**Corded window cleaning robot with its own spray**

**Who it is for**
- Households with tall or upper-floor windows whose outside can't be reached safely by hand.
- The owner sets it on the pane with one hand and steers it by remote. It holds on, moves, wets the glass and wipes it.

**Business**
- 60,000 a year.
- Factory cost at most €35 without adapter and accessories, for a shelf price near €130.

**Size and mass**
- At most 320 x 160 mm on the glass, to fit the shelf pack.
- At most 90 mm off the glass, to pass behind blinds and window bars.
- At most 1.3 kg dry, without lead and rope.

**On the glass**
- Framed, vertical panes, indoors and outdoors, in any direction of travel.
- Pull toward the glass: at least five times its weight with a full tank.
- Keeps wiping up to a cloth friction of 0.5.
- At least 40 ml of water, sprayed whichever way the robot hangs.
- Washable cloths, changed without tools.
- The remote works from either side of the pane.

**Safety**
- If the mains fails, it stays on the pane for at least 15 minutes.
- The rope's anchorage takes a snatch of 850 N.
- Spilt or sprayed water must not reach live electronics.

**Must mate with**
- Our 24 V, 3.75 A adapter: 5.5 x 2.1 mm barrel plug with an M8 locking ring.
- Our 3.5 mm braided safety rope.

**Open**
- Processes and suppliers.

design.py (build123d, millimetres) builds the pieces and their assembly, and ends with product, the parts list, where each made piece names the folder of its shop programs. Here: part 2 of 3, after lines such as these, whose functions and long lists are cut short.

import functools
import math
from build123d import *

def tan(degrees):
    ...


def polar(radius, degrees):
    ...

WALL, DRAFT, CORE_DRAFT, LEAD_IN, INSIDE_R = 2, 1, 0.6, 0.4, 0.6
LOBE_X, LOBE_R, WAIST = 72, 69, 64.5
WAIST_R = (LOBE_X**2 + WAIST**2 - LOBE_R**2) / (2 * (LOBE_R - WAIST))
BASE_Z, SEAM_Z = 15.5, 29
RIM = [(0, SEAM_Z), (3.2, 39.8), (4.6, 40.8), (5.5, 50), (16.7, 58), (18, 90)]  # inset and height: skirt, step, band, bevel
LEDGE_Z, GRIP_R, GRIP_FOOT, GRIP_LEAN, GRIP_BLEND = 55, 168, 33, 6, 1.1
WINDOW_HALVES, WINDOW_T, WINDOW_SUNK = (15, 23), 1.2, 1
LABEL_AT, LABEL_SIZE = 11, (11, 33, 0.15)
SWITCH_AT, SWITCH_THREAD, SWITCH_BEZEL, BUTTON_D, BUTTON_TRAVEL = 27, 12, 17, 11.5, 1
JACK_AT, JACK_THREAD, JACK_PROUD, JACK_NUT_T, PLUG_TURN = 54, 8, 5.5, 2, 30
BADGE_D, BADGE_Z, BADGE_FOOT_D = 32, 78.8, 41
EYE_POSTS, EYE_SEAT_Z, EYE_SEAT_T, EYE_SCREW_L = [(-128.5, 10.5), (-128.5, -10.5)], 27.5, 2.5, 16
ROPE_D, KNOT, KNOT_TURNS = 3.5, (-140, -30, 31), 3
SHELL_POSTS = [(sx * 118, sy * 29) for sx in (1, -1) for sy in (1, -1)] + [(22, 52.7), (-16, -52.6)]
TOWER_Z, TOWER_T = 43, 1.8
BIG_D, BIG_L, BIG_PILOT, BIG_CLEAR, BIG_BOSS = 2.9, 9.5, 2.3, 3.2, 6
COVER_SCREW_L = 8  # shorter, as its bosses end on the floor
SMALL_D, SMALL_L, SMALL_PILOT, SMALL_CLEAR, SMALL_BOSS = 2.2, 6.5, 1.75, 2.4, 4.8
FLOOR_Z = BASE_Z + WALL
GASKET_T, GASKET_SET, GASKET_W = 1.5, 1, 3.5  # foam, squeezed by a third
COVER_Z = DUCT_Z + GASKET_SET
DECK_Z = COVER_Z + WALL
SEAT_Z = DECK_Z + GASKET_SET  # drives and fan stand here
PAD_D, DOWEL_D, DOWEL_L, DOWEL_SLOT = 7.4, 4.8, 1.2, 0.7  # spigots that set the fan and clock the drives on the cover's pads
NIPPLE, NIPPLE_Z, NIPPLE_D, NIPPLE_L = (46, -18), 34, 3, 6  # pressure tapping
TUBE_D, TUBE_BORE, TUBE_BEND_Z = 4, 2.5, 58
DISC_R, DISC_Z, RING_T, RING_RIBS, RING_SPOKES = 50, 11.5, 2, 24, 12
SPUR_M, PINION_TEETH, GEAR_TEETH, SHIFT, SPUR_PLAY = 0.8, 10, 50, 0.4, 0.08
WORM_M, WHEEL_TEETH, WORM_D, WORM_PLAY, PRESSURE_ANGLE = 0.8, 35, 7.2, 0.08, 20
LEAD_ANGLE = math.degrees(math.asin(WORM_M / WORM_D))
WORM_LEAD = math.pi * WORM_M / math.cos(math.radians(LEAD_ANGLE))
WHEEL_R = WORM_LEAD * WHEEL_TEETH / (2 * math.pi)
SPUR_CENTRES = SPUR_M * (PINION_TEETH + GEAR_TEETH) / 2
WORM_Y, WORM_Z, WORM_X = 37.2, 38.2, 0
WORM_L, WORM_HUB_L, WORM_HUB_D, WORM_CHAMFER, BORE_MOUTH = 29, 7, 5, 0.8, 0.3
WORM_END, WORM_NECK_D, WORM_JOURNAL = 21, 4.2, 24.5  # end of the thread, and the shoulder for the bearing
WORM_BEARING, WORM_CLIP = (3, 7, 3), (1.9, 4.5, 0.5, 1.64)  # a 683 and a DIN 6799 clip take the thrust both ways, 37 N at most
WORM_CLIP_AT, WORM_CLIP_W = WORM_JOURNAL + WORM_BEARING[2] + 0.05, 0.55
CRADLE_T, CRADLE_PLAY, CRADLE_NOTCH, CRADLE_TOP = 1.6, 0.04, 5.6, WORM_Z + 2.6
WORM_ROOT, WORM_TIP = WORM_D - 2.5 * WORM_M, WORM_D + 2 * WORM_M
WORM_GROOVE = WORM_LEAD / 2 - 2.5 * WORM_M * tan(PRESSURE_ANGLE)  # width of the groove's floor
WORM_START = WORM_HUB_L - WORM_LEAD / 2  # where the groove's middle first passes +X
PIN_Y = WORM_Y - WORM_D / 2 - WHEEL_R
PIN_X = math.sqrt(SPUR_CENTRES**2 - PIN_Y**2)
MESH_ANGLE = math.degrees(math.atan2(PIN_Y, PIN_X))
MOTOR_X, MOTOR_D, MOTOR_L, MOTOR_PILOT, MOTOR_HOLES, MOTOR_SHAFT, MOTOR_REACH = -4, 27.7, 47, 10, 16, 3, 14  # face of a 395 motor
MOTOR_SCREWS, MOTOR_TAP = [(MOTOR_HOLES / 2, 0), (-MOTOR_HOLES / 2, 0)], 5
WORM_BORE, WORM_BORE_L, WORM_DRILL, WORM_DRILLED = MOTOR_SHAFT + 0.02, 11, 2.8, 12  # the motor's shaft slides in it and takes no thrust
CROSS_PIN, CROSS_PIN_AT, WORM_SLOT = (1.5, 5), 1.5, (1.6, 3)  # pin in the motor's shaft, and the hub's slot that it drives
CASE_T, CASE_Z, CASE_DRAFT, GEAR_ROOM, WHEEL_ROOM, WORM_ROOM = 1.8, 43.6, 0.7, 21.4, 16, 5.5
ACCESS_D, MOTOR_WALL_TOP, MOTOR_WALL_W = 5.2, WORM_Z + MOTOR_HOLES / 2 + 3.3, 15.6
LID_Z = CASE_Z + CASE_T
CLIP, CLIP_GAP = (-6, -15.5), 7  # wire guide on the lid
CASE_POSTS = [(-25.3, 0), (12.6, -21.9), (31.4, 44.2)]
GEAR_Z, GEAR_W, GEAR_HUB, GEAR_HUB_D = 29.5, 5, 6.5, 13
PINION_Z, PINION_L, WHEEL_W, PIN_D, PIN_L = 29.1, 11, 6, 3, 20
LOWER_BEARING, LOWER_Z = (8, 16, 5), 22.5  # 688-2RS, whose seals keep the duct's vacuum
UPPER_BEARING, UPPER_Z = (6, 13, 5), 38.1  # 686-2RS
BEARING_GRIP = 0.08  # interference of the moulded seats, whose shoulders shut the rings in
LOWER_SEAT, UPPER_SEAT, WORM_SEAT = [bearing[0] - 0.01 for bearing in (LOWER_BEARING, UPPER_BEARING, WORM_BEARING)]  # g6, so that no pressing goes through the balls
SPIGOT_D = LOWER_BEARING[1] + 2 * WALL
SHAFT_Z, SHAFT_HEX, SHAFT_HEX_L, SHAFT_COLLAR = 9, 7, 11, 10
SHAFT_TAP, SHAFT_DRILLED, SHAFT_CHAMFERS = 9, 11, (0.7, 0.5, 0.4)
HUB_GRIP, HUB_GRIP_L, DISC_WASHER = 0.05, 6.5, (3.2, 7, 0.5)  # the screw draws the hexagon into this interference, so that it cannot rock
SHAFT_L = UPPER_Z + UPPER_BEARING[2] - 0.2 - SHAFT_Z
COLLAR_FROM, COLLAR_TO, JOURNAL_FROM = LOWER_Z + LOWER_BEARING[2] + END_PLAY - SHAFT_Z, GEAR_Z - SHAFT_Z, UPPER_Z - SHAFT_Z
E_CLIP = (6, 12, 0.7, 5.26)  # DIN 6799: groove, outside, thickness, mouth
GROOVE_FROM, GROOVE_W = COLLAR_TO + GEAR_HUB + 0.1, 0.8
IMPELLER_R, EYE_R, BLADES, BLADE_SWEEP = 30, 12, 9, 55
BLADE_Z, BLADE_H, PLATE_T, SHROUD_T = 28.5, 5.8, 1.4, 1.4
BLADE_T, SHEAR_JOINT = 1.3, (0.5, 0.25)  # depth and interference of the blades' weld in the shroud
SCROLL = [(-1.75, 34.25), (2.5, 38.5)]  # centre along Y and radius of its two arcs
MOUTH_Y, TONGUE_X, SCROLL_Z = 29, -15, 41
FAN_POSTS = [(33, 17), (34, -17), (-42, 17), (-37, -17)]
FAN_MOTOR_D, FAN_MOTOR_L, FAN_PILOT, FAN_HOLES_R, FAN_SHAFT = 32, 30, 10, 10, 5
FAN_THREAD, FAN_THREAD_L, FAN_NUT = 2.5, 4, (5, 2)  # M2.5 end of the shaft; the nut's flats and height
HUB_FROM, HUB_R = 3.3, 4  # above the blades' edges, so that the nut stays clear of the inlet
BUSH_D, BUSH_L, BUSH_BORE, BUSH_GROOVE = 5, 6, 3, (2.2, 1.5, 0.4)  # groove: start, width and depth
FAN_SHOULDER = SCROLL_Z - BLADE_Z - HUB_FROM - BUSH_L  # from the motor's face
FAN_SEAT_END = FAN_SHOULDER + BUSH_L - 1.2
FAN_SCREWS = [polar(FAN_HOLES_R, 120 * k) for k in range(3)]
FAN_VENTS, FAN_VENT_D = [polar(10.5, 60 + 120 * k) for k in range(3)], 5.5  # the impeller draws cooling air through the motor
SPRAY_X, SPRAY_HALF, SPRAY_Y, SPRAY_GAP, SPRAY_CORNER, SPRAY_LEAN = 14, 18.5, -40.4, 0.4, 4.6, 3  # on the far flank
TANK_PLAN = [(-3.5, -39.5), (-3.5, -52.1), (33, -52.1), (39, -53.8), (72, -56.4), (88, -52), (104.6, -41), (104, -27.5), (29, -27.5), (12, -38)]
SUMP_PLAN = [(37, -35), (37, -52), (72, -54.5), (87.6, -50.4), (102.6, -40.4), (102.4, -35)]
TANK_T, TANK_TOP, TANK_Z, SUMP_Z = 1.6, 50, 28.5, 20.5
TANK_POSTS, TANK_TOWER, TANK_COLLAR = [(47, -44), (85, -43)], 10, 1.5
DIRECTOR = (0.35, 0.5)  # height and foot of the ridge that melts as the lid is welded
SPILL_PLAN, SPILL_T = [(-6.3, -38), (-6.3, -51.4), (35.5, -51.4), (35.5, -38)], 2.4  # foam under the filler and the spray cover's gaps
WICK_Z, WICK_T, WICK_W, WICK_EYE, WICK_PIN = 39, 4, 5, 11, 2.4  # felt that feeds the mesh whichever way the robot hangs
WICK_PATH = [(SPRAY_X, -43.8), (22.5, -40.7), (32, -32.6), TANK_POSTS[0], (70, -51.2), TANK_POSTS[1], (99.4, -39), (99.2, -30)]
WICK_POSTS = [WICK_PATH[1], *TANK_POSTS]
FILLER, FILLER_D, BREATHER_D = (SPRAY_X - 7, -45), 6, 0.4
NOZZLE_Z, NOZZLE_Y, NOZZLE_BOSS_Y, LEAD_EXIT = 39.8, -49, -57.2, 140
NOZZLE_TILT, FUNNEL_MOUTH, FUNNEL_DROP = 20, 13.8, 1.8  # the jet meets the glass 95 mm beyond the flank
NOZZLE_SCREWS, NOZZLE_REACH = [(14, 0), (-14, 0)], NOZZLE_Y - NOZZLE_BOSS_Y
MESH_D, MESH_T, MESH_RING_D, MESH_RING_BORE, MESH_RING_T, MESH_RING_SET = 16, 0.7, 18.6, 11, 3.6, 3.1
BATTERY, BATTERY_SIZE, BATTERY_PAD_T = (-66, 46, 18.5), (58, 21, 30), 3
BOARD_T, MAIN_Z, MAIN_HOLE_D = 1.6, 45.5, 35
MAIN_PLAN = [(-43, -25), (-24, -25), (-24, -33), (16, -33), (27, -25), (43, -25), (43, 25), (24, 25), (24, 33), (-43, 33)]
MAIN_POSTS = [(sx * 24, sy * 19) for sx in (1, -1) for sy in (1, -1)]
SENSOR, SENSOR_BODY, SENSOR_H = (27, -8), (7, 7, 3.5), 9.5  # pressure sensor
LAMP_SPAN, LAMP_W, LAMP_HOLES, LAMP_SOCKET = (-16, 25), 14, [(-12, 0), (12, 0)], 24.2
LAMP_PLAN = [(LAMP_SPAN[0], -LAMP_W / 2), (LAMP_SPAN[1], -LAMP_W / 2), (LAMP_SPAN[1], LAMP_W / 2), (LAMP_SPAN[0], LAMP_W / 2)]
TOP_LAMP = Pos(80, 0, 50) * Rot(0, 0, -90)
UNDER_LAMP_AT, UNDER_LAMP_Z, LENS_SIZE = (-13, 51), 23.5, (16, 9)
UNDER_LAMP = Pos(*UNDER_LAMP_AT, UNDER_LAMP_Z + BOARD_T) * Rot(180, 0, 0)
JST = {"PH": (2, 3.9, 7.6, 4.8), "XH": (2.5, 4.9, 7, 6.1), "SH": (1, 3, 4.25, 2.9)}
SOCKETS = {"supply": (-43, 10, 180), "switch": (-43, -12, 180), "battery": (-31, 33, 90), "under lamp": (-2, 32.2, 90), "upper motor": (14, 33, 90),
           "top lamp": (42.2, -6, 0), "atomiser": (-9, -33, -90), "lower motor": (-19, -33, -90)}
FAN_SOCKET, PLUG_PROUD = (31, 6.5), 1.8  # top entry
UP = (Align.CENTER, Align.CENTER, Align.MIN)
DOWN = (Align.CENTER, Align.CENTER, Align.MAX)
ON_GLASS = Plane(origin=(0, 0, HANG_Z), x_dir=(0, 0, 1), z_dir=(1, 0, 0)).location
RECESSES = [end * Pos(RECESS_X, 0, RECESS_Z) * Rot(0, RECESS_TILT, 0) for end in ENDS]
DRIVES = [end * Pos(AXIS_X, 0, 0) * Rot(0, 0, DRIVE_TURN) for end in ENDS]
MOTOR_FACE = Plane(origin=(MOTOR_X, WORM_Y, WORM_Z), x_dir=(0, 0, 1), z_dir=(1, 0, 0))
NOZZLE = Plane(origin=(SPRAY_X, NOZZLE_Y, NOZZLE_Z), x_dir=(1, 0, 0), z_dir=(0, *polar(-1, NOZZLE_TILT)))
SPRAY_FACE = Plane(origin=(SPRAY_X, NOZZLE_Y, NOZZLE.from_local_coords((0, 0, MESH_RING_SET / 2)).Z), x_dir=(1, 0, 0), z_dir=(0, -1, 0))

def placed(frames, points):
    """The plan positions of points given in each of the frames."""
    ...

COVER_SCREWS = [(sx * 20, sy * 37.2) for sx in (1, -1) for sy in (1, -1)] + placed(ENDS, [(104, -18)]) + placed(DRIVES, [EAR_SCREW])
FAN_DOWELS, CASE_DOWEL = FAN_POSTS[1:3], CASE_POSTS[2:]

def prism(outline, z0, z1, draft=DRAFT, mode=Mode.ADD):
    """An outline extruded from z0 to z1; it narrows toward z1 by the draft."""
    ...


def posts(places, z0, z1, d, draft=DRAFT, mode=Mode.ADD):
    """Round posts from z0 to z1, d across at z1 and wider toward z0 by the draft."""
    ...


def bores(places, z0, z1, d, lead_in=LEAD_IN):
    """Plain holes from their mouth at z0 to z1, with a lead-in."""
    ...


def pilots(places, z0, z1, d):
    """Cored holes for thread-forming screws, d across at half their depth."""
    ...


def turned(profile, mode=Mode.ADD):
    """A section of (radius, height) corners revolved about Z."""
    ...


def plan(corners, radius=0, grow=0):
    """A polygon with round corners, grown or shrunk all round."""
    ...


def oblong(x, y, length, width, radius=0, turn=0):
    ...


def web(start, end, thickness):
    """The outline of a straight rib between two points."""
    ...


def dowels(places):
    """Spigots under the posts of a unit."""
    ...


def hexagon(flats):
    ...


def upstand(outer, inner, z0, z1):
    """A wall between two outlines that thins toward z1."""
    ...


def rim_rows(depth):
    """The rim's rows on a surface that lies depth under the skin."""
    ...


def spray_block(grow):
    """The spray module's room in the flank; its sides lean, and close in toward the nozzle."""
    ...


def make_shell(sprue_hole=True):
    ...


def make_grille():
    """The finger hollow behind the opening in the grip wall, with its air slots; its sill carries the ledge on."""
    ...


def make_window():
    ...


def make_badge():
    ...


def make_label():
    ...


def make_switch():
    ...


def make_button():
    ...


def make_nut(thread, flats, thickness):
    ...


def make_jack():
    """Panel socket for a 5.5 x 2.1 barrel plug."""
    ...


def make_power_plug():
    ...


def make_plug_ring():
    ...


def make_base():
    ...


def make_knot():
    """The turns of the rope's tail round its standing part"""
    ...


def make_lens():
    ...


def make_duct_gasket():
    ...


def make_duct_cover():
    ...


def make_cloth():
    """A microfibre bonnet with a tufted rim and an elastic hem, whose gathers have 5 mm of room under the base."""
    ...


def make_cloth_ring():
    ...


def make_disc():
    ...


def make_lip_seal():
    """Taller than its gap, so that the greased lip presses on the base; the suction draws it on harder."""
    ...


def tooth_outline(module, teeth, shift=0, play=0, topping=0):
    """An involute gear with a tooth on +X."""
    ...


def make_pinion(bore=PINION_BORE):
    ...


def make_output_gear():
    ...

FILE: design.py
def make_worm_wheel(teeth=True):
    """Its middle plane is z = 0. Without teeth it is the moulded blank."""
    half, twist = WHEEL_W / 2, math.degrees(WHEEL_W / 2 * tan(LEAD_ANGLE) / WHEEL_R)
    seat, top = PINION_Z + PINION_L - WORM_Z, CASE_Z - 0.3 - WORM_Z
    with BuildPart() as wheel:
        if teeth:
            outline = tooth_outline(WORM_LEAD / math.pi, WHEEL_TEETH, 0, WORM_PLAY)
            loft([outline.moved(Pos(0, 0, s * half) * Rot(0, 0, s * twist)) for s in (-1, 1)], ruled=True)
        else:
            posts([(0, 0)], -half, half, 2 * (WHEEL_R + WORM_M), 0)
        posts([(0, 0)], half, top, 7)
        # Relief that evens the wall, and the pocket that takes the pinion's teeth, flared at its mouth
        turned([(7.2, half), (7.4, -half + 2.4), (10.8, -half + 2.4), (11, half)], Mode.SUBTRACT)
        mouth, pocket = tooth_outline(1.05 * SPUR_M, PINION_TEETH, SHIFT, -0.25), tooth_outline(0.995 * SPUR_M, PINION_TEETH, SHIFT, SPUR_PLAY + 0.02)
        loft([outline.moved(Pos(0, 0, z)) for outline, z in ((mouth, -half), (pocket, 0.6 - half))], ruled=True, mode=Mode.SUBTRACT)
        prism(pocket, 0.6 - half, seat, 0, Mode.SUBTRACT)
        bores([(0, 0)], top, seat, PIN_D + 0.3)
    return wheel.part


def make_worm():
    root, tip, out = WORM_ROOT / 2, WORM_TIP / 2, WORM_TIP / 2 + 0.2
    hub, neck, seat, slot = WORM_HUB_D / 2, WORM_NECK_D / 2, WORM_SEAT / 2, WORM_CLIP[0] / 2
    mouth = WORM_GROOVE / 2 + (out - root) * tan(PRESSURE_ANGLE)
    with BuildPart() as groove:
        with BuildSketch(Plane.XZ):
            Polygon((root, -WORM_GROOVE / 2), (out, -mouth), (out, mouth), (root, WORM_GROOVE / 2), align=None)
        sweep(path=Edge.make_helix(WORM_LEAD, WORM_LEAD, root), is_frenet=True)
    with BuildPart() as worm:
        # Hub, thread, neck, and the journal with its clip's groove
        turned([(0, 0), (hub, 0), (hub, WORM_HUB_L), (tip - WORM_CHAMFER, WORM_HUB_L), (tip, WORM_HUB_L + WORM_CHAMFER), (tip, WORM_END - WORM_CHAMFER), (tip - WORM_CHAMFER, WORM_END),
                (neck, WORM_END), (neck, WORM_JOURNAL), (seat, WORM_JOURNAL), (seat, WORM_CLIP_AT), (slot, WORM_CLIP_AT), (slot, WORM_CLIP_AT + WORM_CLIP_W), (seat, WORM_CLIP_AT + WORM_CLIP_W),
                (seat, WORM_L - BORE_MOUTH), (seat - BORE_MOUTH, WORM_L), (0, WORM_L)])
        for k in range(math.ceil((WORM_END + mouth - WORM_START) / WORM_LEAD)):
            with Locations((0, 0, WORM_START + k * WORM_LEAD)):
                add(groove.part, mode=Mode.SUBTRACT)
        # Bore for the motor's shaft, and the slot for its cross pin
        turned([(0, 0), (WORM_DRILL / 2, 0), (WORM_DRILL / 2, WORM_DRILLED), (0, WORM_DRILLED + WORM_DRILL / 2 / tan(59))], Mode.SUBTRACT)
        bores([(0, 0)], 0, WORM_BORE_L, WORM_BORE, BORE_MOUTH)
        Box(2 * WORM_HUB_D, *WORM_SLOT, align=UP, mode=Mode.SUBTRACT)
    return worm.part


def make_output_shaft():
    low, high, collar = LOWER_SEAT / 2, UPPER_SEAT / 2, SHAFT_COLLAR / 2
    foot, shoulder, head = SHAFT_CHAMFERS
    with BuildPart() as shaft:
        turned([(0, 0), (low - foot, 0), (low, foot), (low, COLLAR_FROM), (collar, COLLAR_FROM), (collar, COLLAR_TO), (low, COLLAR_TO), (low, JOURNAL_FROM - shoulder), (low - shoulder, JOURNAL_FROM),
                (high, JOURNAL_FROM), (high, SHAFT_L - head), (high - head, SHAFT_L), (0, SHAFT_L)])
        # Hexagons for the disc and the gear
        for z0, z1 in ((0, SHAFT_HEX_L), (COLLAR_TO, JOURNAL_FROM)):
            with BuildSketch(Plane.XY.offset(z0)):
                Circle(collar)
                add(hexagon(SHAFT_HEX), mode=Mode.SUBTRACT)
            extrude(amount=z1 - z0, mode=Mode.SUBTRACT)
        # Groove for the E-clip that keeps the gear
        turned([(E_CLIP[0] / 2, GROOVE_FROM), (collar, GROOVE_FROM), (collar, GROOVE_FROM + GROOVE_W), (E_CLIP[0] / 2, GROOVE_FROM + GROOVE_W)], Mode.SUBTRACT)
        # M3 for the disc screw
        bores([(0, 0)], 0, SHAFT_TAP, 3, 0)
        turned([(0, SHAFT_TAP), (1.25, SHAFT_TAP), (1.25, SHAFT_DRILLED), (0, SHAFT_DRILLED + 1.25 / tan(59))], Mode.SUBTRACT)
    return shaft.part


def case_outline(grow):
    """The room round gear, wheel and worm, grown all round."""
    gear, wheel = GEAR_ROOM + grow, WHEEL_ROOM + grow
    left, right, top, corner = MOTOR_X + WALL - 0.1 - grow, PIN_X + wheel, WORM_Y + WORM_ROOM + grow, 5 + grow
    side = MESH_ANGLE - math.degrees(math.acos((gear - wheel) / SPUR_CENTRES))
    leave = Vector(PIN_X, PIN_Y) + polar(wheel, side)
    with BuildSketch() as sketch:
        with BuildLine():
            wall = (left, math.sqrt(gear**2 - left**2))
            ThreePointArc(wall, polar(gear, 225), polar(gear, side))
            Line(polar(gear, side), leave)
            RadiusArc(leave, (right, PIN_Y), -wheel)
            Line((right, PIN_Y), (right, top - corner))
            RadiusArc((right, top - corner), (right - corner, top), -corner)
            Polyline((right - corner, top), (left, top), wall)
        make_face()
    return sketch.sketch


def motor_holes():
    """Pilot and screw holes in the motor's wall."""
    with BuildPart() as holes:
        posts([(0, 0)], -1, WALL + 0.6, MOTOR_PILOT + 0.1, 0)
        posts(MOTOR_SCREWS, -1, WALL + 0.6, 2.7, 0)
    return holes.part.moved(MOTOR_FACE.location)


def access_hole():
    """Lets a driver reach the lower motor screw, under the worm's bearing and along a trough in the floor."""
    with BuildPart() as hole:
        posts(MOTOR_SCREWS[1:], 45, WALL, ACCESS_D, 0.5)
    return hole.part.moved(MOTOR_FACE.location)


def cradle_notch(width, start, end):
    """A round-bottomed notch about the worm's axis, open to the lid."""
    r, rise = width / 2, CRADLE_TOP - WORM_Z
    with BuildPart() as notch:
        with BuildSketch(Plane.YZ.offset(WORM_X + start)), Locations((WORM_Y, WORM_Z)):
            Circle(r)
            Polygon((r, 0), (r + 0.04, rise - LEAD_IN), (r + LEAD_IN, rise), (-r - LEAD_IN, rise), (-r - 0.04, rise - LEAD_IN), (-r, 0), align=None)
            Polygon((r, rise), (r, rise + 2), (-r, rise + 2), (-r, rise), align=None)
        extrude(amount=end - start)
    return notch.part


def make_gear_case():
    floor, lip = SEAT_Z + CASE_T, LOWER_Z - 1.3
    with BuildPart() as case:
        prism(case_outline(CASE_T), CASE_Z, SEAT_Z, CASE_DRAFT)
        posts(CASE_POSTS, CASE_Z, SEAT_Z, BIG_BOSS + 0.1, CASE_DRAFT)
        posts([(0, 0)], SEAT_Z, lip, SPIGOT_D)
        dowels(CASE_DOWEL)
        # Square seat for the motor
        with Locations((MOTOR_X, WORM_Y, SEAT_Z)):
            Box(WALL + 0.5, MOTOR_WALL_W - 0.4, CASE_Z - SEAT_Z, align=(Align.MIN, Align.CENTER, Align.MIN))
        with BuildSketch(Plane.YZ.offset(MOTOR_X)):
            Polygon((WORM_Y - 7, CASE_Z), (WORM_Y + 7, CASE_Z), (WORM_Y + 3, MOTOR_WALL_TOP), (WORM_Y - 3, MOTOR_WALL_TOP), align=None)
        extrude(amount=WALL + 0.5)
        prism(case_outline((MOTOR_WALL_TOP - CASE_Z) * tan(CASE_DRAFT)), MOTOR_WALL_TOP, floor, CASE_DRAFT, Mode.SUBTRACT)
        # Cradle whose cheeks hold the worm's bearing endwise
        with BuildPart():
            prism(oblong(WORM_X + WORM_JOURNAL - CRADLE_T + 5.8, WORM_Y + 0.8, 12, 12), floor, CRADLE_TOP, CASE_DRAFT)
            prism(case_outline(CASE_T / 2), CASE_Z, SEAT_Z, CASE_DRAFT, Mode.INTERSECT)
        add(cradle_notch(WORM_BEARING[1] + CRADLE_PLAY, WORM_JOURNAL - CRADLE_PLAY, WORM_JOURNAL + WORM_BEARING[2] + CRADLE_PLAY), mode=Mode.SUBTRACT)
        add(cradle_notch(CRADLE_NOTCH, WORM_JOURNAL - 2 * CRADLE_T, WORM_L + 0.8), mode=Mode.SUBTRACT)
        add([motor_holes(), access_hole()], mode=Mode.SUBTRACT)
        # Bearing seat with its lip, and the pin's blind boss
        bores([(0, 0)], floor, LOWER_Z, LOWER_BEARING[1] - BEARING_GRIP)
        bores([(0, 0)], LOWER_Z, lip, 13.5, 0)
        posts([(PIN_X, PIN_Y)], floor, PINION_Z, 6.4, 5)
        posts([(PIN_X, PIN_Y)], SEAT_Z, SEAT_Z - 0.8, 6, 30)
        bores([(PIN_X, PIN_Y)], PINION_Z, SEAT_Z, PIN_D - 0.03, 0.3)
        pilots(CASE_POSTS, CASE_Z, CASE_Z - 8.4, BIG_PILOT)
        pilots(CASE_POSTS[:2], SEAT_Z, SEAT_Z + 7.2, BIG_PILOT)
        pilots(CASE_DOWEL, SEAT_Z - DOWEL_L, SEAT_Z + 7.2, BIG_PILOT)
    return case.part


def make_gear_lid():
    seat = UPPER_Z + UPPER_BEARING[2]
    with BuildPart() as lid:
        with BuildSketch(Plane.XY.offset(CASE_Z)):
            add(case_outline(CASE_T))
            with Locations(*CASE_POSTS):
                Circle(BIG_BOSS / 2 + 0.4)
        extrude(amount=CASE_T)
        # Spigot that sets the lid on the case
        add(upstand(case_outline(-0.07), case_outline(-1.2), CASE_Z, CASE_Z - 1.5))
        prism(oblong(MOTOR_X, WORM_Y, 10, 16), CASE_Z - 2, LID_Z, 0, Mode.SUBTRACT)
        posts([(0, 0)], CASE_Z, UPPER_Z, UPPER_BEARING[1] + 3.6)
        bores([(0, 0)], UPPER_Z, seat, UPPER_BEARING[1] - BEARING_GRIP)
        bores([(0, 0)], seat, CASE_Z, 10.8, 0)
        posts([(PIN_X, PIN_Y)], LID_Z, SEAT_Z + PIN_L + 1.6, 6.4, 5)
        bores([(PIN_X, PIN_Y)], CASE_Z, SEAT_Z + PIN_L + 0.3, PIN_D - 0.03, 0.3)
        # Foot that keeps the worm's bearing in its cradle
        prism(oblong(WORM_X + WORM_JOURNAL + WORM_BEARING[2] / 2, WORM_Y, 2, 4), CASE_Z, WORM_Z + WORM_BEARING[1] / 2 + CRADLE_PLAY)
        bores(CASE_POSTS, CASE_Z, LID_Z, BIG_CLEAR, 0)
        for s in (1, -1):
            prism(oblong(CLIP[0], CLIP[1] + s * (CLIP_GAP + 1.5) / 2, 4, 1.5, 0.6), LID_Z, LID_Z + 6)
    return lid.part


def make_drive_gasket():
    with BuildPart() as gasket:
        turned([(SPIGOT_D / 2 + 0.3, 0), (16, 0), (16, GASKET_T), (SPIGOT_D / 2 + 0.3, GASKET_T)])
    return gasket.part


def make_motor_can(d, length, pilot, shaft, screws):
    """A motor's case: its face is z = 0 and the shaft points to +z."""
    r = d / 2
    with BuildPart() as can:
        turned([(shaft / 2 + 0.05, WALL), (pilot / 2 - 0.3, WALL), (pilot / 2, WALL - 0.3), (pilot / 2, 0), (r - 1, 0), (r, -1), (r, -length + 0.5), (r - 0.5, -length), (5, -length), (5, -length - 2),
                (shaft / 2 + 0.05, -length - 2), (shaft / 2 + 0.05, -length + 7), (0.68 * r, -length + 7), (0.68 * r, -5.5), (shaft / 2 + 0.05, -5.5)])
        bores(screws, 0, -MOTOR_TAP, 2.5, 0)
    return can.part


def make_rotor(d, length, shaft, reach):
    with BuildPart() as rotor:
        r = 0.68 * d / 2 - 0.3
        turned([(0, reach), (shaft / 2 - 0.3, reach), (shaft / 2, reach - 0.3), (shaft / 2, -5.6), (r, -5.6), (r, -length + 7.1), (shaft / 2, -length + 7.1), (shaft / 2, -length - 2), (0, -length - 2)])
    return rotor.part


def make_fan_rotor():
    """Its shaft steps down to a seat for the impeller and a thread for the nut; a blade in the slot of its rear end holds it while the nut is tightened."""
    seat, tip = (BUSH_BORE - 0.02) / 2, FAN_SEAT_END + FAN_THREAD_L
    with BuildPart() as rotor:
        add(make_rotor(FAN_MOTOR_D, FAN_MOTOR_L, FAN_SHAFT, WALL))
        turned([(0, 0), (FAN_SHAFT / 2, 0), (FAN_SHAFT / 2, FAN_SHOULDER), (seat, FAN_SHOULDER), (seat, FAN_SEAT_END - 0.3), (FAN_THREAD / 2, FAN_SEAT_END),
                (FAN_THREAD / 2, tip - 0.3), (FAN_THREAD / 2 - 0.3, tip), (0, tip)])
        with Locations((0, 0, -FAN_MOTOR_L - 2)):
            Box(FAN_SHAFT, 1, 1.6, align=UP, mode=Mode.SUBTRACT)
    return rotor.part


def make_fan_motor():
    with BuildPart() as motor:
        add(make_motor_can(FAN_MOTOR_D, FAN_MOTOR_L, FAN_PILOT, FAN_SHAFT, FAN_SCREWS))
        bores(FAN_VENTS, 0, -FAN_MOTOR_L, FAN_VENT_D, 0)
    return motor.part


def make_drive_rotor():
    with BuildPart() as rotor:
        add(make_rotor(MOTOR_D, MOTOR_L, MOTOR_SHAFT, MOTOR_REACH))
        with Locations((0, 0, WORM_X + CROSS_PIN_AT - MOTOR_X)):
            Cylinder(CROSS_PIN[0] / 2 - 0.005, 2 * MOTOR_SHAFT, rotation=(0, 90, 0), mode=Mode.SUBTRACT)
    return rotor.part


def make_drive_motor():
    with BuildPart() as motor:
        add(make_motor_can(MOTOR_D, MOTOR_L, MOTOR_PILOT, MOTOR_SHAFT, MOTOR_SCREWS))
        with Locations((9, 1.5, -MOTOR_L), (9, -1.5, -MOTOR_L)):
            Box(0.5, 2, 3, align=DOWN)
    return motor.part


def make_bearing_ring(bearing, inner):
    bore, outside, width = bearing
    split = bore / 2 + 0.16 * (outside - bore)
    r0, r1 = (bore / 2, split) if inner else (split + 0.2, outside / 2)
    with BuildPart() as ring:
        turned([(r0, 0), (r1, 0), (r1, width), (r0, width)])
        chamfer(ring.edges().filter_by(GeomType.CIRCLE).group_by(SortBy.RADIUS)[0 if inner else -1], 0.2)
    return ring.part


# ---------------------------------------------------------------- fan

def scroll_outline(grow):
    """The scroll winds clockwise from its tongue to the mouth on the slotted flank."""
    (y1, r1), (y2, r2) = [(y, r + grow) for y, r in SCROLL]
    tongue = (TONGUE_X + grow, y1 + math.sqrt(r1**2 - (TONGUE_X + grow) ** 2))
    with BuildSketch() as sketch:
        with BuildLine():
            ThreePointArc(tongue, (r1, y1), (0, y1 - r1))
            RadiusArc((0, y1 - r1), (-r2, y2), r2)
            Polyline((-r2, y2), (-r2, MOUTH_Y + 3 + grow), (tongue[0], MOUTH_Y + 3 + grow), tongue)
        make_face()
    return sketch.sketch


def scroll_mouth():
    with BuildPart() as mouth:
        prism(oblong((TONGUE_X - SCROLL[1][1]) / 2, MOUTH_Y + 4, SCROLL[1][1] + TONGUE_X - 1.2, 8), SEAT_Z, SCROLL_Z - WALL, 3)
    return mouth.part


def make_fan_housing():
    with BuildPart() as housing:
        prism(scroll_outline(CASE_T + 0.2), SEAT_Z, SCROLL_Z)
        fillet(housing.edges().group_by(Axis.Z)[-1], 1.5)
        posts(FAN_POSTS, SEAT_Z, SEAT_Z + 9, BIG_BOSS)
        with BuildPart(mode=Mode.SUBTRACT) as scroll:
            prism(scroll_outline(0.2), SEAT_Z, SCROLL_Z - WALL)
            fillet(scroll.edges().group_by(Axis.Z)[-1], INSIDE_R)
        add(scroll_mouth(), mode=Mode.SUBTRACT)
        dowels(FAN_DOWELS)
        for post in FAN_POSTS:
            pilots([post], SEAT_Z - DOWEL_L * (post in FAN_DOWELS), SEAT_Z + 7.3, BIG_PILOT)
        bores(FAN_VENTS, SCROLL_Z, SCROLL_Z - WALL, FAN_VENT_D, 0)
        bores([(0, 0)], SCROLL_Z, SCROLL_Z - WALL, FAN_PILOT + 0.1)
        bores(FAN_SCREWS, SCROLL_Z, SCROLL_Z - WALL, 2.7, 0)
        posts(MAIN_POSTS, SCROLL_Z, MAIN_Z, SMALL_BOSS)
        pilots(MAIN_POSTS, MAIN_Z, MAIN_Z - 5.4, SMALL_PILOT)
    return housing.part


def make_fan_gasket():
    with BuildPart() as gasket:
        prism(scroll_outline(CASE_T + 0.7), 0, GASKET_T, 0)
        bores([(0, 0)], 0, GASKET_T, 2 * IMPELLER_R + 2, 0)
        bores(FAN_POSTS, 0, GASKET_T, BIG_BOSS + 1.2, 0)
        bores(FAN_DOWELS, 0, GASKET_T, PAD_D + 0.6, 0)
    return gasket.part


def blade_outlines(thickness):
    with BuildSketch() as blade:
        SlotArc(Edge.make_three_point_arc((EYE_R + 1.7, 0), polar(22, 0.62 * BLADE_SWEEP), polar(IMPELLER_R - 1.3, BLADE_SWEEP)), thickness)
    return [blade.sketch.rotate(Axis.Z, 360 * k / BLADES) for k in range(BLADES)]


def make_impeller():
    """Back plate, hub and blades; the blades enter the shroud at z = 0."""
    back, top = BLADE_H + PLATE_T, HUB_FROM + BUSH_L
    with BuildPart() as impeller:
        for blade in blade_outlines(BLADE_T):
            prism(blade, BLADE_H, -SHEAR_JOINT[0], 0.7)
        turned([(0, HUB_FROM), (HUB_R, HUB_FROM), (HUB_R + 0.1, BLADE_H - 1), (HUB_R + 1.2, BLADE_H), (IMPELLER_R, BLADE_H), (IMPELLER_R, back), (HUB_R + 0.6, back), (HUB_R + 0.1, back + 0.5), (HUB_R, top), (0, top)])
        add(bush_body().moved(Pos(0, 0, HUB_FROM)), mode=Mode.SUBTRACT)
    return impeller.part


def bush_body():
    r, (start, width, depth) = BUSH_D / 2, BUSH_GROOVE
    with BuildPart() as body:
        turned([(0, 0), (r, 0), (r, start), (r - depth, start), (r - depth, start + width), (r, start + width), (r, BUSH_L), (0, BUSH_L)])
    return body.part


def make_impeller_bush():
    """Knurled and grooved, so that the nylon grips it."""
    with BuildPart() as bush:
        add(bush_body())
        bores([(0, 0)], BUSH_L, 0, BUSH_BORE, BORE_MOUTH)
    return bush.part


def shroud_grooves():
    """Narrower than the blades' edges, which melt their way in."""
    return blade_outlines(BLADE_T - 2 * BLADE_H * tan(0.7) - SHEAR_JOINT[1])


def make_shroud():
    """Closes the blades; its rim inside their roots centres it, and its neck runs round the inlet."""
    with BuildPart() as shroud:
        turned([(EYE_R, -2.3), (EYE_R + 1.2, -2.3), (EYE_R + 1.25, -SHROUD_T), (IMPELLER_R, -SHROUD_T), (IMPELLER_R, 0), (EYE_R + 1.05, 0), (EYE_R + 1, 0.6), (EYE_R, 0.6)])
        for groove in shroud_grooves():
            prism(groove, 0, -SHEAR_JOINT[0], 0, Mode.SUBTRACT)
    return shroud.part


# ---------------------------------------------------------------- spray

def before_mesh(level):
    """All that lies in front of a plane square to the jet, over the width of the tank's neck."""
    return Box(2 * SPRAY_HALF + 1, 60, 40, align=UP, mode=Mode.PRIVATE).moved(NOZZLE.location * Pos(0, 0, level))


def tank_slant(depth):
    """The wedge that leans the neck's wall toward the glass, or a surface depth behind it."""
    with BuildPart() as wedge:
        with BuildSketch(NOZZLE.offset(-depth)), Locations((-10, 0)):
            Rectangle(2 * (SPRAY_HALF + depth + 10), 40)
        extrude(amount=20, taper=-5)
    return wedge.part


def tank_room(depth=TANK_T):
    """The water's room, or the solid under a surface depth below the tank's outside."""
    with BuildPart() as room:
        prism(plan(TANK_PLAN, 1 + TANK_T - depth, -depth), TANK_TOP, TANK_Z + depth, 0.7)
        add(tank_slant(depth), mode=Mode.SUBTRACT)
        prism(plan(SUMP_PLAN, 1 + TANK_T - depth, -depth), TANK_Z + depth, SUMP_Z + depth)
    return room.part


def nozzle_seat():
    """Collar for the atomiser's ring and the bosses for the spray cover."""
    with BuildPart() as collar:
        posts([(0, 0)], -5, 7, MESH_RING_D + 2.4, 0.5)
    with BuildPart() as pocket:
        posts([(0, 0)], -5, 7, MESH_RING_D + 0.2, 0)
        prism(oblong(*polar(MESH_RING_D / 2, LEAD_EXIT), 5, 3, turn=LEAD_EXIT), 7, 0, 3)
    with BuildPart() as bosses:
        posts(NOZZLE_SCREWS, -1.2, NOZZLE_REACH, SMALL_BOSS)
        pilots(NOZZLE_SCREWS, NOZZLE_REACH, 1, SMALL_PILOT)
    with BuildPart() as seat:
        add(collar.part.moved(SPRAY_FACE.location))
        add(before_mesh(-TANK_T / 2), mode=Mode.INTERSECT)
        add([before_mesh(MESH_RING_SET - 0.3), pocket.part.moved(SPRAY_FACE.location) & before_mesh(0)], mode=Mode.SUBTRACT)
        add(bosses.part.moved(SPRAY_FACE.location) & before_mesh(-TANK_T / 2))
    return seat.part


def outlet():
    with BuildPart() as hole:
        posts([(0, NOZZLE_Z - SPRAY_FACE.origin.Z)], 4, -4, MESH_RING_BORE - 1, 0)
    return hole.part.moved(SPRAY_FACE.location) & before_mesh(-TANK_T - 0.5)

def make_tank():
    with BuildPart() as tank:
        add(tank_room(0))
        add(tank_room(), mode=Mode.SUBTRACT)
        # Screw posts, and the collars that set them on the base's towers
        posts(TANK_POSTS, SUMP_Z + TANK_T, SUMP_Z + 10, BIG_BOSS - 0.2)
        posts(TANK_POSTS, SUMP_Z, SUMP_Z - TANK_COLLAR, TANK_TOWER + 3)
        bores(TANK_POSTS, SUMP_Z - TANK_COLLAR, SUMP_Z, TANK_TOWER + 0.3)
        pilots(TANK_POSTS, SUMP_Z, SUMP_Z + 8.4, BIG_PILOT)
        posts(WICK_POSTS, TANK_Z + TANK_T, WICK_Z, WICK_PIN + 1.2)
        posts(WICK_POSTS, WICK_Z, WICK_Z + WICK_T, WICK_PIN - 0.4, 3)
        add(nozzle_seat())
        add(outlet(), mode=Mode.SUBTRACT)
    return tank.part


def make_tank_lid():
    height, foot = DIRECTOR
    with BuildPart() as lid:
        with BuildSketch(Plane.XY.offset(TANK_TOP)):
            add(plan(TANK_PLAN, 1 + TANK_T))
            add(plan(SPILL_PLAN, 1.5))
        extrude(amount=TANK_T)
        add(upstand(plan(TANK_PLAN, 1.2, -TANK_T - 0.1), plan(TANK_PLAN, 0.6, -TANK_T - 1.2), TANK_TOP, TANK_TOP - 1.2))
        # Energy director along the middle of the tank's rim
        ridge = lambda side: [plan(TANK_PLAN, 1 + TANK_T / 2 + side * half, side * half - TANK_T / 2).moved(Pos(0, 0, z)) for half, z in ((foot / 2, TANK_TOP), (0.03, TANK_TOP - height))]
        with BuildPart():
            loft(ridge(1), ruled=True)
            loft(ridge(-1), ruled=True, mode=Mode.SUBTRACT)
        posts(WICK_POSTS, TANK_TOP, WICK_Z + WICK_T + 0.2, WICK_PIN + 1.2)
        posts([FILLER], TANK_TOP + TANK_T, LEDGE_Z, FILLER_D + 2.4)
        bores([FILLER], LEDGE_Z, TANK_TOP - 1.2, FILLER_D, 0.3)
    return lid.part


def make_spill_gasket():
    with BuildPart() as gasket:
        prism(plan(SPILL_PLAN, 1.5), 0, SPILL_T, 0)
        bores([FILLER], 0, SPILL_T, FILLER_D + 2.2, 0)
    return gasket.part


def make_wick():
    """Its eyes sit on three pins of the tank, and its tongue reaches through the outlet and presses on the back of the mesh."""
    tip = NOZZLE.from_local_coords((0, 0, (MESH_RING_SET - MESH_T) / 2)).Y - 0.3
    path = [(SPRAY_X, tip), *WICK_PATH]
    with BuildPart() as wick:
        with BuildSketch():
            add([web(start, end, WICK_W) for start, end in zip(path, path[1:])])
            with Locations(*path[1:-1]):
                Circle(WICK_W / 2)
            with Locations(*WICK_POSTS):
                Circle(WICK_EYE / 2)
                Circle(WICK_PIN / 2, mode=Mode.SUBTRACT)
        extrude(amount=WICK_T)
    return wick.part


def make_filler_plug():
    """Its stem is a little fuller than the neck; the tab is for a fingernail, and the pinhole lets air follow the sprayed water."""
    r = FILLER_D / 2
    with BuildPart() as plug:
        turned([(0, 0), (r - 1.3, 0), (r - 1.2, -4.5), (r - 0.3, -4.5), (r + 0.2, -3.8), (r + 0.2, 0), (5.6, 0), (5.6, 1), (5.2, 1.4), (0, 1.4)])
        prism(oblong(0, -6, 5, 6, 2), 0, 1.2, 0)
        turned([(0, 0), (r - 1.3, 0), (BREATHER_D / 2, 0.9), (BREATHER_D / 2, 1.4), (0, 1.4)], Mode.SUBTRACT)
    return plug.part


def about_waist(rows):
    """A section of (inset, height) corners swung along the waist of the spray flank."""
    with BuildPart() as band:
        with BuildSketch(Plane.XZ):
            Polygon(*[(WAIST_R + inset, z) for inset, z in rows], align=None)
        revolve(axis=Axis.Z, revolution_arc=10)
    return band.part.moved(Pos(0, -WAIST - WAIST_R, 0) * Rot(0, 0, 84))


def spray_section(depth):
    """The solid under the spray cover's skin, or depth below it."""
    rows = rim_rows(depth)[:4]
    (d0, z0), (d1, z1) = RIM[3:5]
    top = LEDGE_Z - 0.15 - 0.8 * depth
    brow = (rows[-1][0] + (top - rows[-1][1]) * (d1 - d0) / (z1 - z0), top)
    return about_waist([*rows, brow, (26, top + (0.2 if depth < WALL else 0.25)), (26, SEAM_Z)])


def neck_notch():
    return oblong(FILLER[0], FILLER[1] + 4, FILLER_D + 3, FILLER_D + 11, 4)


def funnel(wall):
    """The jet's way from the tilted ring out through the flank, grown by a wall; it opens toward the glass."""
    with BuildPart() as cone:
        with BuildSketch(NOZZLE.offset(MESH_RING_SET)):
            Circle(MESH_RING_BORE / 2 + 0.3 + wall)
        with BuildSketch(SPRAY_FACE.offset(17)), Locations((0, -FUNNEL_DROP)):
            Circle(FUNNEL_MOUTH / 2 + wall)
        loft(ruled=True)
    return cone.part


def make_spray_cover():
    with BuildPart() as cover:
        add(spray_section(0))
        add(spray_section(WALL), mode=Mode.SUBTRACT)
        # Funnel that clamps the atomiser's ring, and seats for the screws
        with BuildPart(mode=Mode.PRIVATE) as seats:
            posts(NOZZLE_SCREWS, 16, NOZZLE_REACH, 6.6)
        add([steel & spray_section(WALL / 2) for steel in (funnel(WALL), seats.part.moved(SPRAY_FACE.location))])
        add(spray_holes(), mode=Mode.SUBTRACT)
        add(spray_block(0), mode=Mode.INTERSECT)
        split(bisect_by=Plane.XY.offset(SEAM_Z + 0.1))
        prism(neck_notch(), LEDGE_Z - 3, LEDGE_Z + 1, 0, Mode.SUBTRACT)
    return cover.part


def spray_holes():
    with BuildPart() as holes:
        posts(NOZZLE_SCREWS, 17, NOZZLE_REACH + 1.4, 4.6)
        posts(NOZZLE_SCREWS, NOZZLE_REACH + 1.4, NOZZLE_REACH, SMALL_CLEAR, 0)
    return [funnel(0), holes.part.moved(SPRAY_FACE.location)]


def make_atomiser_ring():
    bore, out, low = MESH_RING_BORE / 2, MESH_RING_D / 2, (MESH_RING_T - MESH_T) / 2
    with BuildPart() as ring:
        turned([(bore, 0), (out, 0), (out, MESH_RING_T), (bore, MESH_RING_T), (bore, low + MESH_T), (MESH_D / 2, low + MESH_T), (MESH_D / 2, low), (bore, low)])
        # Slit for the disc's two leads
        prism(oblong(*polar(out, LEAD_EXIT), 3.6, 2, turn=LEAD_EXIT), MESH_RING_T, low - 0.2, 0, Mode.SUBTRACT)
    return ring.part


def make_atomiser():
    with BuildPart() as disc:
        turned([(0, 0), (MESH_D / 2, 0), (MESH_D / 2, MESH_T), (3.9, MESH_T), (3.9, 0.15), (2, 0.15), (0, 0.4)])
    return disc.part


# ---------------------------------------------------------------- electrics and fasteners

def make_battery():
    with BuildPart() as pack:
        Box(*BATTERY_SIZE, align=UP)
        fillet(pack.edges(), 2)
    return pack.part


def make_battery_pad():
    with BuildPart() as pad:
        prism(oblong(0, 0, BATTERY_SIZE[0] - 14, BATTERY_SIZE[1] - 7, 2), 0, BATTERY_PAD_T, 0)
    return pad.part


def make_main_board():
    with BuildPart() as board:
        prism(plan(MAIN_PLAN, 1.5), 0, BOARD_T, 0)
        bores([(0, 0)], 0, BOARD_T, MAIN_HOLE_D, 0)
        bores(MAIN_POSTS, 0, BOARD_T, SMALL_CLEAR, 0)
    return board.part


def make_lamp_board():
    with BuildPart() as board:
        prism(plan(LAMP_PLAN, 1.5), 0, BOARD_T, 0)
        bores(LAMP_HOLES, 0, BOARD_T, SMALL_CLEAR, 0)
    return board.part


def make_pressure_sensor():
    with BuildPart() as sensor:
        Box(*SENSOR_BODY, align=UP)
        posts([(0, 0)], SENSOR_BODY[2], SENSOR_H, NIPPLE_D, 0)
        bores([(0, 0)], SENSOR_H, SENSOR_BODY[2], 1, 0)
    return sensor.part


def make_pressure_tube():
    """Stretched over the duct's nipple and the sensor's port."""
    start, end = Vector(*NIPPLE, NIPPLE_Z - NIPPLE_L), Vector(*SENSOR, MAIN_Z + BOARD_T + SENSOR_BODY[2])
    with BuildPart() as tube:
        with BuildLine() as path:
            rise = Line(start, (*NIPPLE, TUBE_BEND_Z))
            bend = TangentArc(rise @ 1, (*SENSOR, TUBE_BEND_Z), tangent=(0, 0, 1))
            Line(bend @ 1, end)
        with BuildSketch(Plane(origin=start)):
            Circle(TUBE_D / 2)
            Circle(TUBE_BORE / 2, mode=Mode.SUBTRACT)
        sweep(path=path.line)
    return tube.part


def plug_body(series, pins, mode, tight=0):
    """A JST plug with its key rib; the socket's mouth is x = 0 and faces +x."""
    pitch, extra, depth, height = JST[series]
    from_back = (Align.MIN, Align.CENTER, Align.CENTER)
    with Locations((1.2 - depth, 0, height / 2)):
        Box(depth - 1.2 + PLUG_PROUD, pitch * (pins - 1) + extra - 1.3 + tight, height - 1.3 + tight, align=from_back, mode=mode)
    with Locations((-depth / 2, 0, height - 0.5)):
        Box(depth / 2 + PLUG_PROUD, 1.2, 1, align=from_back, mode=mode)


def make_socket(series, pins):
    pitch, extra, depth, height = JST[series]
    with BuildPart() as socket:
        Box(depth, pitch * (pins - 1) + extra, height, align=(Align.MAX, Align.CENTER, Align.MIN))
        plug_body(series, pins, Mode.SUBTRACT)
    return socket.part


def make_plug(series, pins):
    with BuildPart() as plug:
        plug_body(series, pins, Mode.ADD, 0.04)
    return plug.part


def make_screw(d, length, head, height, point):
    """A pan head screw with a cross recess."""
    with BuildPart() as screw:
        turned([(0, -length), (0.1 * d if point else 0.4 * d, -length), (d / 2, -length + (0.8 if point else 0.12) * d), (d / 2, 0), (head / 2, 0), (head / 2, 0.5 * height), (0.33 * head, height), (0, height)])
        for turn in (0, 90):
            prism(oblong(0, 0, 0.52 * head, 0.22 * d, turn=turn), height, 0.4 * height, 0, Mode.SUBTRACT)
    return screw.part


def make_washer(bore, outside, thickness):
    with BuildPart() as washer:
        turned([(bore / 2, 0), (outside / 2, 0), (outside / 2, thickness), (bore / 2, thickness)])
    return washer.part


def make_e_clip(groove, outside, thickness, mouth):
    with BuildPart() as clip:
        add(make_washer(groove, outside, thickness))
        Box(outside, mouth, thickness, align=(Align.MIN, Align.CENTER, Align.MIN), mode=Mode.SUBTRACT)
    return clip.part


def make_pin(d, length):
    with BuildPart() as pin:
        Cylinder(d / 2, length, align=UP)
        chamfer(pin.edges().filter_by(GeomType.CIRCLE), d / 10)
    return pin.part


# ---------------------------------------------------------------- places

FLIP = Rot(180, 0, 0)
GEAR_TURN, PINION_TURN = MESH_ANGLE + 180 / GEAR_TEETH, MESH_ANGLE + 180  # a pinion tooth lies in a gap of the gear
WHEEL_TOOTH_X = PIN_X - WHEEL_R * math.radians((PINION_TURN - 90 + 180 / WHEEL_TEETH) % (360 / WHEEL_TEETH) - 180 / WHEEL_TEETH)
WORM_TURN = -360 * (WHEEL_TOOTH_X - WORM_X - WORM_START) / WORM_LEAD  # the worm's groove takes that wheel tooth
OUTPUTS = [drive * Rot(0, 0, GEAR_TURN) for drive in DRIVES]
PINIONS = [drive * Pos(PIN_X, PIN_Y) * Rot(0, 0, PINION_TURN) for drive in DRIVES]
MOTORS = [drive * MOTOR_FACE.location for drive in DRIVES]
WORMS = [drive * Plane(origin=(WORM_X, WORM_Y, WORM_Z), x_dir=(0, -1, 0), z_dir=(1, 0, 0)).location * Rot(0, 0, WORM_TURN) for drive in DRIVES]
FAN_MOTOR = Pos(0, 0, SCROLL_Z) * FLIP
SWITCH, JACK = RECESSES[1] * Pos(SWITCH_AT, 0), RECESSES[1] * Pos(JACK_AT, 0)
POWER_PLUG = JACK * Pos(0, 0, JACK_PROUD) * Rot(0, 0, PLUG_TURN)
LAMPS = [TOP_LAMP, UNDER_LAMP]
SOCKET = {name: Pos(x, y, MAIN_Z + BOARD_T) * Rot(0, 0, facing) for name, (x, y, facing) in SOCKETS.items()}
SOCKET["fan"] = Pos(FAN_SOCKET[0] + JST["XH"][3] / 2, FAN_SOCKET[1], MAIN_Z + BOARD_T + JST["XH"][2]) * Rot(0, -90, 0)
PH2_SOCKETS = [SOCKET[name] for name in ("upper motor", "lower motor", "switch", "atomiser")]
SH5_SOCKETS = [SOCKET["top lamp"], SOCKET["under lamp"], *[lamp * Pos(LAMP_SOCKET, 0, BOARD_T) for lamp in LAMPS]]


def spot(x, y, z, frame=Location()):
    """A point of the body, on the pane."""
    return [round(v, 3) for v in (ON_GLASS * frame * Pos(x, y, z)).position]


def way(x, y, z, frame=Location()):
    """A direction of the body, on the pane."""
    return [round(v, 5) for v in ((ON_GLASS * frame * Pos(x, y, z)).position - (ON_GLASS * frame).position).normalized()]


def copies(piece, first, last=None):
    return [f"{piece}-{k}" for k in range(first, (last or first) + 1)]


def put(what, direction, travel, frame=Location(), **more):
    return {"put": [what] if isinstance(what, str) else what, "from": way(*direction, frame), "travel": travel, **more}


def lead(start, via, end, d, colours, pitch=0, twist=0):
    """Wires side by side from the frame start to the frame end; each frame's +x points out of its terminal. Their row turns by twist on the way."""
    ends = [(frame.position, frame.x_axis.direction, frame.y_axis.direction) for frame in (start, end)]
    points = [ends[0][0], *map(Vector, via), ends[1][0]]
    ways = [ends[0][1], *[((b - a).normalized() + (c - b).normalized()).normalized() for a, b, c in zip(points, points[1:], points[2:])], -ends[1][1]]
    across = [ends[0][2]]
    for heading in ways[1:]:
        row = (across[-1] - heading * across[-1].dot(heading)).normalized()
        across.append(row.rotate(Axis((0, 0, 0), heading), twist / (len(ways) - 1)))
    across[-1] = ends[1][2] * math.copysign(1, across[-1].dot(ends[1][2]))
    shifts = [(k - (len(colours) - 1) / 2) * pitch for k in range(len(colours))]
    return [{"d": d, "finish": colour, "through": [["chassis", spot(*(p + a * shift)), way(*w)] for p, a, w in zip(points, across, ways)]} for colour, shift in zip(colours, shifts)]


def plug_end(frame, series):
    return frame * Pos(PLUG_PROUD, 0, JST[series][3] / 2)


def drive_steps(k):
    """One gearbox, built aside. Its bearings are pressed in by their outer rings, and the shaft slides through them."""
    frame, up, rings = DRIVES[k - 1], (0, 0, 1), lambda bearing: [f"{bearing} outer ring-{k}", f"{bearing} inner ring-{k}"]
    return [
        {"put": [f"Gear case-{k}"]},
        put(rings("Lower"), up, 24),
        {"group": f"output {k}", "steps": [{"put": [f"Output shaft-{k}"]}, put(f"Output gear-{k}", up, 16), put(f"Gear clip-{k}", (-1, 0, 0), 12, OUTPUTS[k - 1])]},
        put(f"@output {k}", up, 45),
        put(f"Gear pin-{k}", up, 26),
        # Wheel and worm are meshed in a nest, and lowered together onto the pin and into the cradle
        {"group": f"worm stage {k}", "steps": [
            {"put": [f"Pinion-{k}"]},
            put(f"Worm wheel-{k}", up, 8),
            {"group": f"worm {k}", "steps": [{"put": [f"Worm-{k}"]}, put(rings("Worm"), (1, 0, 0), 8, frame), put(f"Worm clip-{k}", (-1, 0, 0), 6, WORMS[k - 1])]},
            put(f"@worm {k}", (0, 1, 0), 8, frame)]},
        put(f"@worm stage {k}", up, 24),
        {"group": f"motor {k}", "steps": [{"put": [f"Drive motor-{k}", f"Drive rotor-{k}"]}, put(f"Cross pin-{k}", (1, 0, 0), 8, WORMS[k - 1])]},
        put(f"@motor {k}", (-1, 0, 0), 18, frame),
        put(copies("Motor screw", 2 * k - 1, 2 * k), (1, 0, 0), 42, frame),
        {"group": f"lid {k}", "steps": [{"put": [f"Gear lid-{k}"]}, put(rings("Upper"), (0, 0, -1), 8)]},
        put(f"@lid {k}", up, 16),
        put(copies("Lid screw", 3 * k - 2, 3 * k), up, 14),
    ]


def pad_steps(k):
    """One disc and its cloth, fitted from the pane's side."""
    return [
        {"group": f"disc {k}", "steps": [{"put": [f"Disc-{k}"]}, put(f"Lip seal-{k}", (0, 0, 1), 10)]},
        put(f"@disc {k}", (0, 0, -1), 14),
        {"group": f"disc screw {k}", "steps": [{"put": [f"Disc screw, thread lock-{k}"]}, put(f"Disc washer-{k}", (0, 0, 1), 12)]},
        put(f"@disc screw {k}", (0, 0, -1), 14),
        {"group": f"pad {k}", "steps": [{"put": [f"Cloth ring-{k}"]}, {"put": [f"Cloth-{k}"], "in_place": "opened"}]},  # the hem is stretched over the ring
        put(f"@pad {k}", (0, 0, -1), 16),
    ]


if __name__ == "__main__":
    big_screw, cover_screw, eye_screw = [make_screw(BIG_D, length, 5.5, 2.4, True) for length in (BIG_L, COVER_SCREW_L, EYE_SCREW_L)]
    small_screw = make_screw(SMALL_D, SMALL_L, 4.2, 1.8, True)
    motor_screw, disc_screw = make_screw(2.5, 6, 5, 2.1, False), make_screw(3, 10, 5.6, 2.4, False)
    cloth, cloth_ring, disc, lip_seal = make_cloth(), make_cloth_ring(), make_disc(), make_lip_seal()
    gear_case, gear_lid, drive_gasket, pin = make_gear_case(), make_gear_lid(), make_drive_gasket(), make_pin(PIN_D, PIN_L)
    shaft, gear, pinion, wheel, worm = make_output_shaft(), make_output_gear(), make_pinion(), make_worm_wheel(), make_worm()
    motor, rotor, cross_pin = make_drive_motor(), make_drive_rotor(), make_pin(*CROSS_PIN)
    lower_inner, lower_outer, upper_inner, upper_outer, worm_inner, worm_outer = [make_bearing_ring(b, inner) for b in (LOWER_BEARING, UPPER_BEARING, WORM_BEARING) for inner in (True, False)]
    lamp_board, e_clip, worm_clip, disc_washer = make_lamp_board(), make_e_clip(*E_CLIP), make_e_clip(*WORM_CLIP), make_washer(*DISC_WASHER)
    ph2_socket, ph2_plug, sh5_socket, sh5_plug, xh4_socket, xh4_plug = [make(*kind) for kind in (("PH", 2), ("SH", 5), ("XH", 4)) for make in (make_socket, make_plug)]

    assembly = Compound(children=[
        ON_GLASS * make_base(),  # Base-1
        ON_GLASS * make_shell(),  # Top shell-1
        ON_GLASS * make_grille(),  # Grille-1
        ON_GLASS * RECESSES[0] * Pos(0, 0, -WINDOW_SUNK) * make_window(),  # Window-1
        ON_GLASS * Pos(0, 0, BADGE_Z) * make_badge(),  # Badge-1
        ON_GLASS * RECESSES[1] * Pos(LABEL_AT, 0) * make_label(),  # Caution label-1
        ON_GLASS * SWITCH * make_switch(),  # Power switch-1
        ON_GLASS * SWITCH * make_button(),  # Switch button-1
        ON_GLASS * SWITCH * Pos(0, 0, -WALL) * FLIP * make_nut(SWITCH_THREAD, 14, 2),  # Switch nut-1
        ON_GLASS * JACK * make_jack(),  # DC socket-1
        ON_GLASS * JACK * make_nut(JACK_THREAD, 11, JACK_NUT_T),  # Socket nut-1
        ON_GLASS * POWER_PLUG * make_power_plug(),  # Power plug-1
        ON_GLASS * POWER_PLUG * make_plug_ring(),  # Plug ring-1
        ON_GLASS * Pos(*KNOT) * Rot(90, 0, 0) * make_knot(),  # Rope knot-1
        ON_GLASS * Pos(*UNDER_LAMP_AT, FLOOR_Z) * make_lens(),  # Lamp lens-1
        ON_GLASS * Pos(0, 0, COVER_Z - GASKET_T) * make_duct_gasket(),  # Duct gasket-1
        ON_GLASS * make_duct_cover(),  # Duct cover-1
        ON_GLASS * Pos(0, 0, DECK_Z) * make_fan_gasket(),  # Fan gasket-1
        ON_GLASS * make_fan_housing(),  # Fan housing-1
        ON_GLASS * FAN_MOTOR * make_fan_motor(),  # Fan motor-1
        ON_GLASS * FAN_MOTOR * make_fan_rotor(),  # Fan rotor-1
        ON_GLASS * Pos(0, 0, BLADE_Z) * make_impeller(),  # Impeller-1
        ON_GLASS * Pos(0, 0, BLADE_Z + HUB_FROM) * make_impeller_bush(),  # Impeller bush-1
        ON_GLASS * Pos(0, 0, BLADE_Z) * make_shroud(),  # Impeller shroud-1
        ON_GLASS * Pos(0, 0, BLADE_Z + HUB_FROM) * FLIP * make_nut(FAN_THREAD, *FAN_NUT),  # Impeller nut-1
        *[ON_GLASS * d * Pos(0, 0, DECK_Z) * drive_gasket for d in DRIVES],  # Gearbox gasket
        *[ON_GLASS * d * gear_case for d in DRIVES],  # Gear case
        *[ON_GLASS * d * gear_lid for d in DRIVES],  # Gear lid
        *[ON_GLASS * m * motor for m in MOTORS],  # Drive motor
        *[ON_GLASS * w * Pos(0, 0, MOTOR_X - WORM_X) * rotor for w in WORMS],  # Drive rotor
        *[ON_GLASS * w * Pos(-CROSS_PIN[1] / 2, 0, CROSS_PIN_AT) * Rot(0, 90, 0) * cross_pin for w in WORMS],  # Cross pin
        *[ON_GLASS * w * worm for w in WORMS],  # Worm
        *[ON_GLASS * w * Pos(0, 0, WORM_JOURNAL) * worm_inner for w in WORMS],  # Worm inner ring
        *[ON_GLASS * w * Pos(0, 0, WORM_JOURNAL) * worm_outer for w in WORMS],  # Worm outer ring
        *[ON_GLASS * w * Pos(0, 0, WORM_CLIP_AT) * worm_clip for w in WORMS],  # Worm clip
        *[ON_GLASS * p * Pos(0, 0, SEAT_Z) * pin for p in PINIONS],  # Gear pin
        *[ON_GLASS * p * Pos(0, 0, PINION_Z) * pinion for p in PINIONS],  # Pinion
        *[ON_GLASS * p * Pos(0, 0, WORM_Z) * wheel for p in PINIONS],  # Worm wheel
        *[ON_GLASS * o * Pos(0, 0, SHAFT_Z) * shaft for o in OUTPUTS],  # Output shaft
        *[ON_GLASS * o * Pos(0, 0, GEAR_Z) * gear for o in OUTPUTS],  # Output gear
        *[ON_GLASS * o * Pos(0, 0, SHAFT_Z + GROOVE_FROM) * e_clip for o in OUTPUTS],  # Gear clip
        *[ON_GLASS * o * Pos(0, 0, LOWER_Z) * lower_inner for o in OUTPUTS],  # Lower inner ring
        *[ON_GLASS * o * Pos(0, 0, LOWER_Z) * lower_outer for o in OUTPUTS],  # Lower outer ring
        *[ON_GLASS * o * Pos(0, 0, UPPER_Z) * upper_inner for o in OUTPUTS],  # Upper inner ring
        *[ON_GLASS * o * Pos(0, 0, UPPER_Z) * upper_outer for o in OUTPUTS],  # Upper outer ring
        *[ON_GLASS * o * disc for o in OUTPUTS],  # Disc
        *[ON_GLASS * o * Pos(0, 0, DISC_Z) * lip_seal for o in OUTPUTS],  # Lip seal
        *[ON_GLASS * o * cloth_ring for o in OUTPUTS],  # Cloth ring
        *[ON_GLASS * o * cloth for o in OUTPUTS],  # Cloth
        ON_GLASS * make_tank(),  # Water tank-1
        ON_GLASS * make_tank_lid(),  # Tank lid-1
        ON_GLASS * Pos(0, 0, WICK_Z) * make_wick(),  # Wick-1
        ON_GLASS * Pos(0, 0, TANK_TOP + TANK_T) * make_spill_gasket(),  # Spill gasket-1
        ON_GLASS * Pos(*FILLER, LEDGE_Z) * make_filler_plug(),  # Filler plug-1
        ON_GLASS * NOZZLE.location * Pos(0, 0, (MESH_RING_SET - MESH_RING_T) / 2) * make_atomiser_ring(),  # Atomiser seal-1
        ON_GLASS * NOZZLE.location * Pos(0, 0, (MESH_RING_SET - MESH_T) / 2) * make_atomiser(),  # Atomiser-1
        ON_GLASS * make_spray_cover(),  # Spray cover-1
        ON_GLASS * Pos(*BATTERY) * make_battery(),  # Battery-1
        ON_GLASS * Pos(*BATTERY) * Pos(0, 0, BATTERY_SIZE[2]) * make_battery_pad(),  # Battery pad-1
        ON_GLASS * Pos(0, 0, MAIN_Z) * make_main_board(),  # Main board-1
        ON_GLASS * Pos(*SENSOR, MAIN_Z + BOARD_T) * make_pressure_sensor(),  # Pressure sensor-1
        ON_GLASS * make_pressure_tube(),  # Pressure tube-1
        *[ON_GLASS * lamp * lamp_board for lamp in LAMPS],  # Lamp board
        ON_GLASS * SOCKET["supply"] * xh4_socket,  # Supply header-1
        ON_GLASS * SOCKET["fan"] * xh4_socket,  # Fan header-1
        *[ON_GLASS * SOCKET[name] * xh4_plug for name in ("supply", "fan")],  # XH plug
        ON_GLASS * SOCKET["battery"] * make_socket("XH", 3),  # Battery header-1
        ON_GLASS * SOCKET["battery"] * make_plug("XH", 3),  # Battery plug-1
        *[ON_GLASS * s * ph2_socket for s in PH2_SOCKETS],  # PH header
        *[ON_GLASS * s * ph2_plug for s in PH2_SOCKETS],  # PH plug
        *[ON_GLASS * s * sh5_socket for s in SH5_SOCKETS],  # SH header
        *[ON_GLASS * s * sh5_plug for s in SH5_SOCKETS],  # SH plug
        *[ON_GLASS * Pos(*p, TOWER_Z - TOWER_T) * FLIP * big_screw for p in SHELL_POSTS],  # Shell screw
        *[ON_GLASS * Pos(*p, EYE_SEAT_Z - EYE_SEAT_T) * FLIP * eye_screw for p in EYE_POSTS],  # Eye screw
        *[ON_GLASS * Pos(*p, SUMP_Z - TOWER_T) * FLIP * big_screw for p in TANK_POSTS],  # Tank screw
        *[ON_GLASS * Pos(*p, DECK_Z) * cover_screw for p in COVER_SCREWS],  # Cover screw
        *[ON_GLASS * Pos(*p, COVER_Z) * FLIP * big_screw for p in placed(DRIVES, CASE_POSTS) + FAN_POSTS],  # Mounting screw
        *[ON_GLASS * Pos(*p, LID_Z) * big_screw for p in placed(DRIVES, CASE_POSTS)],  # Lid screw
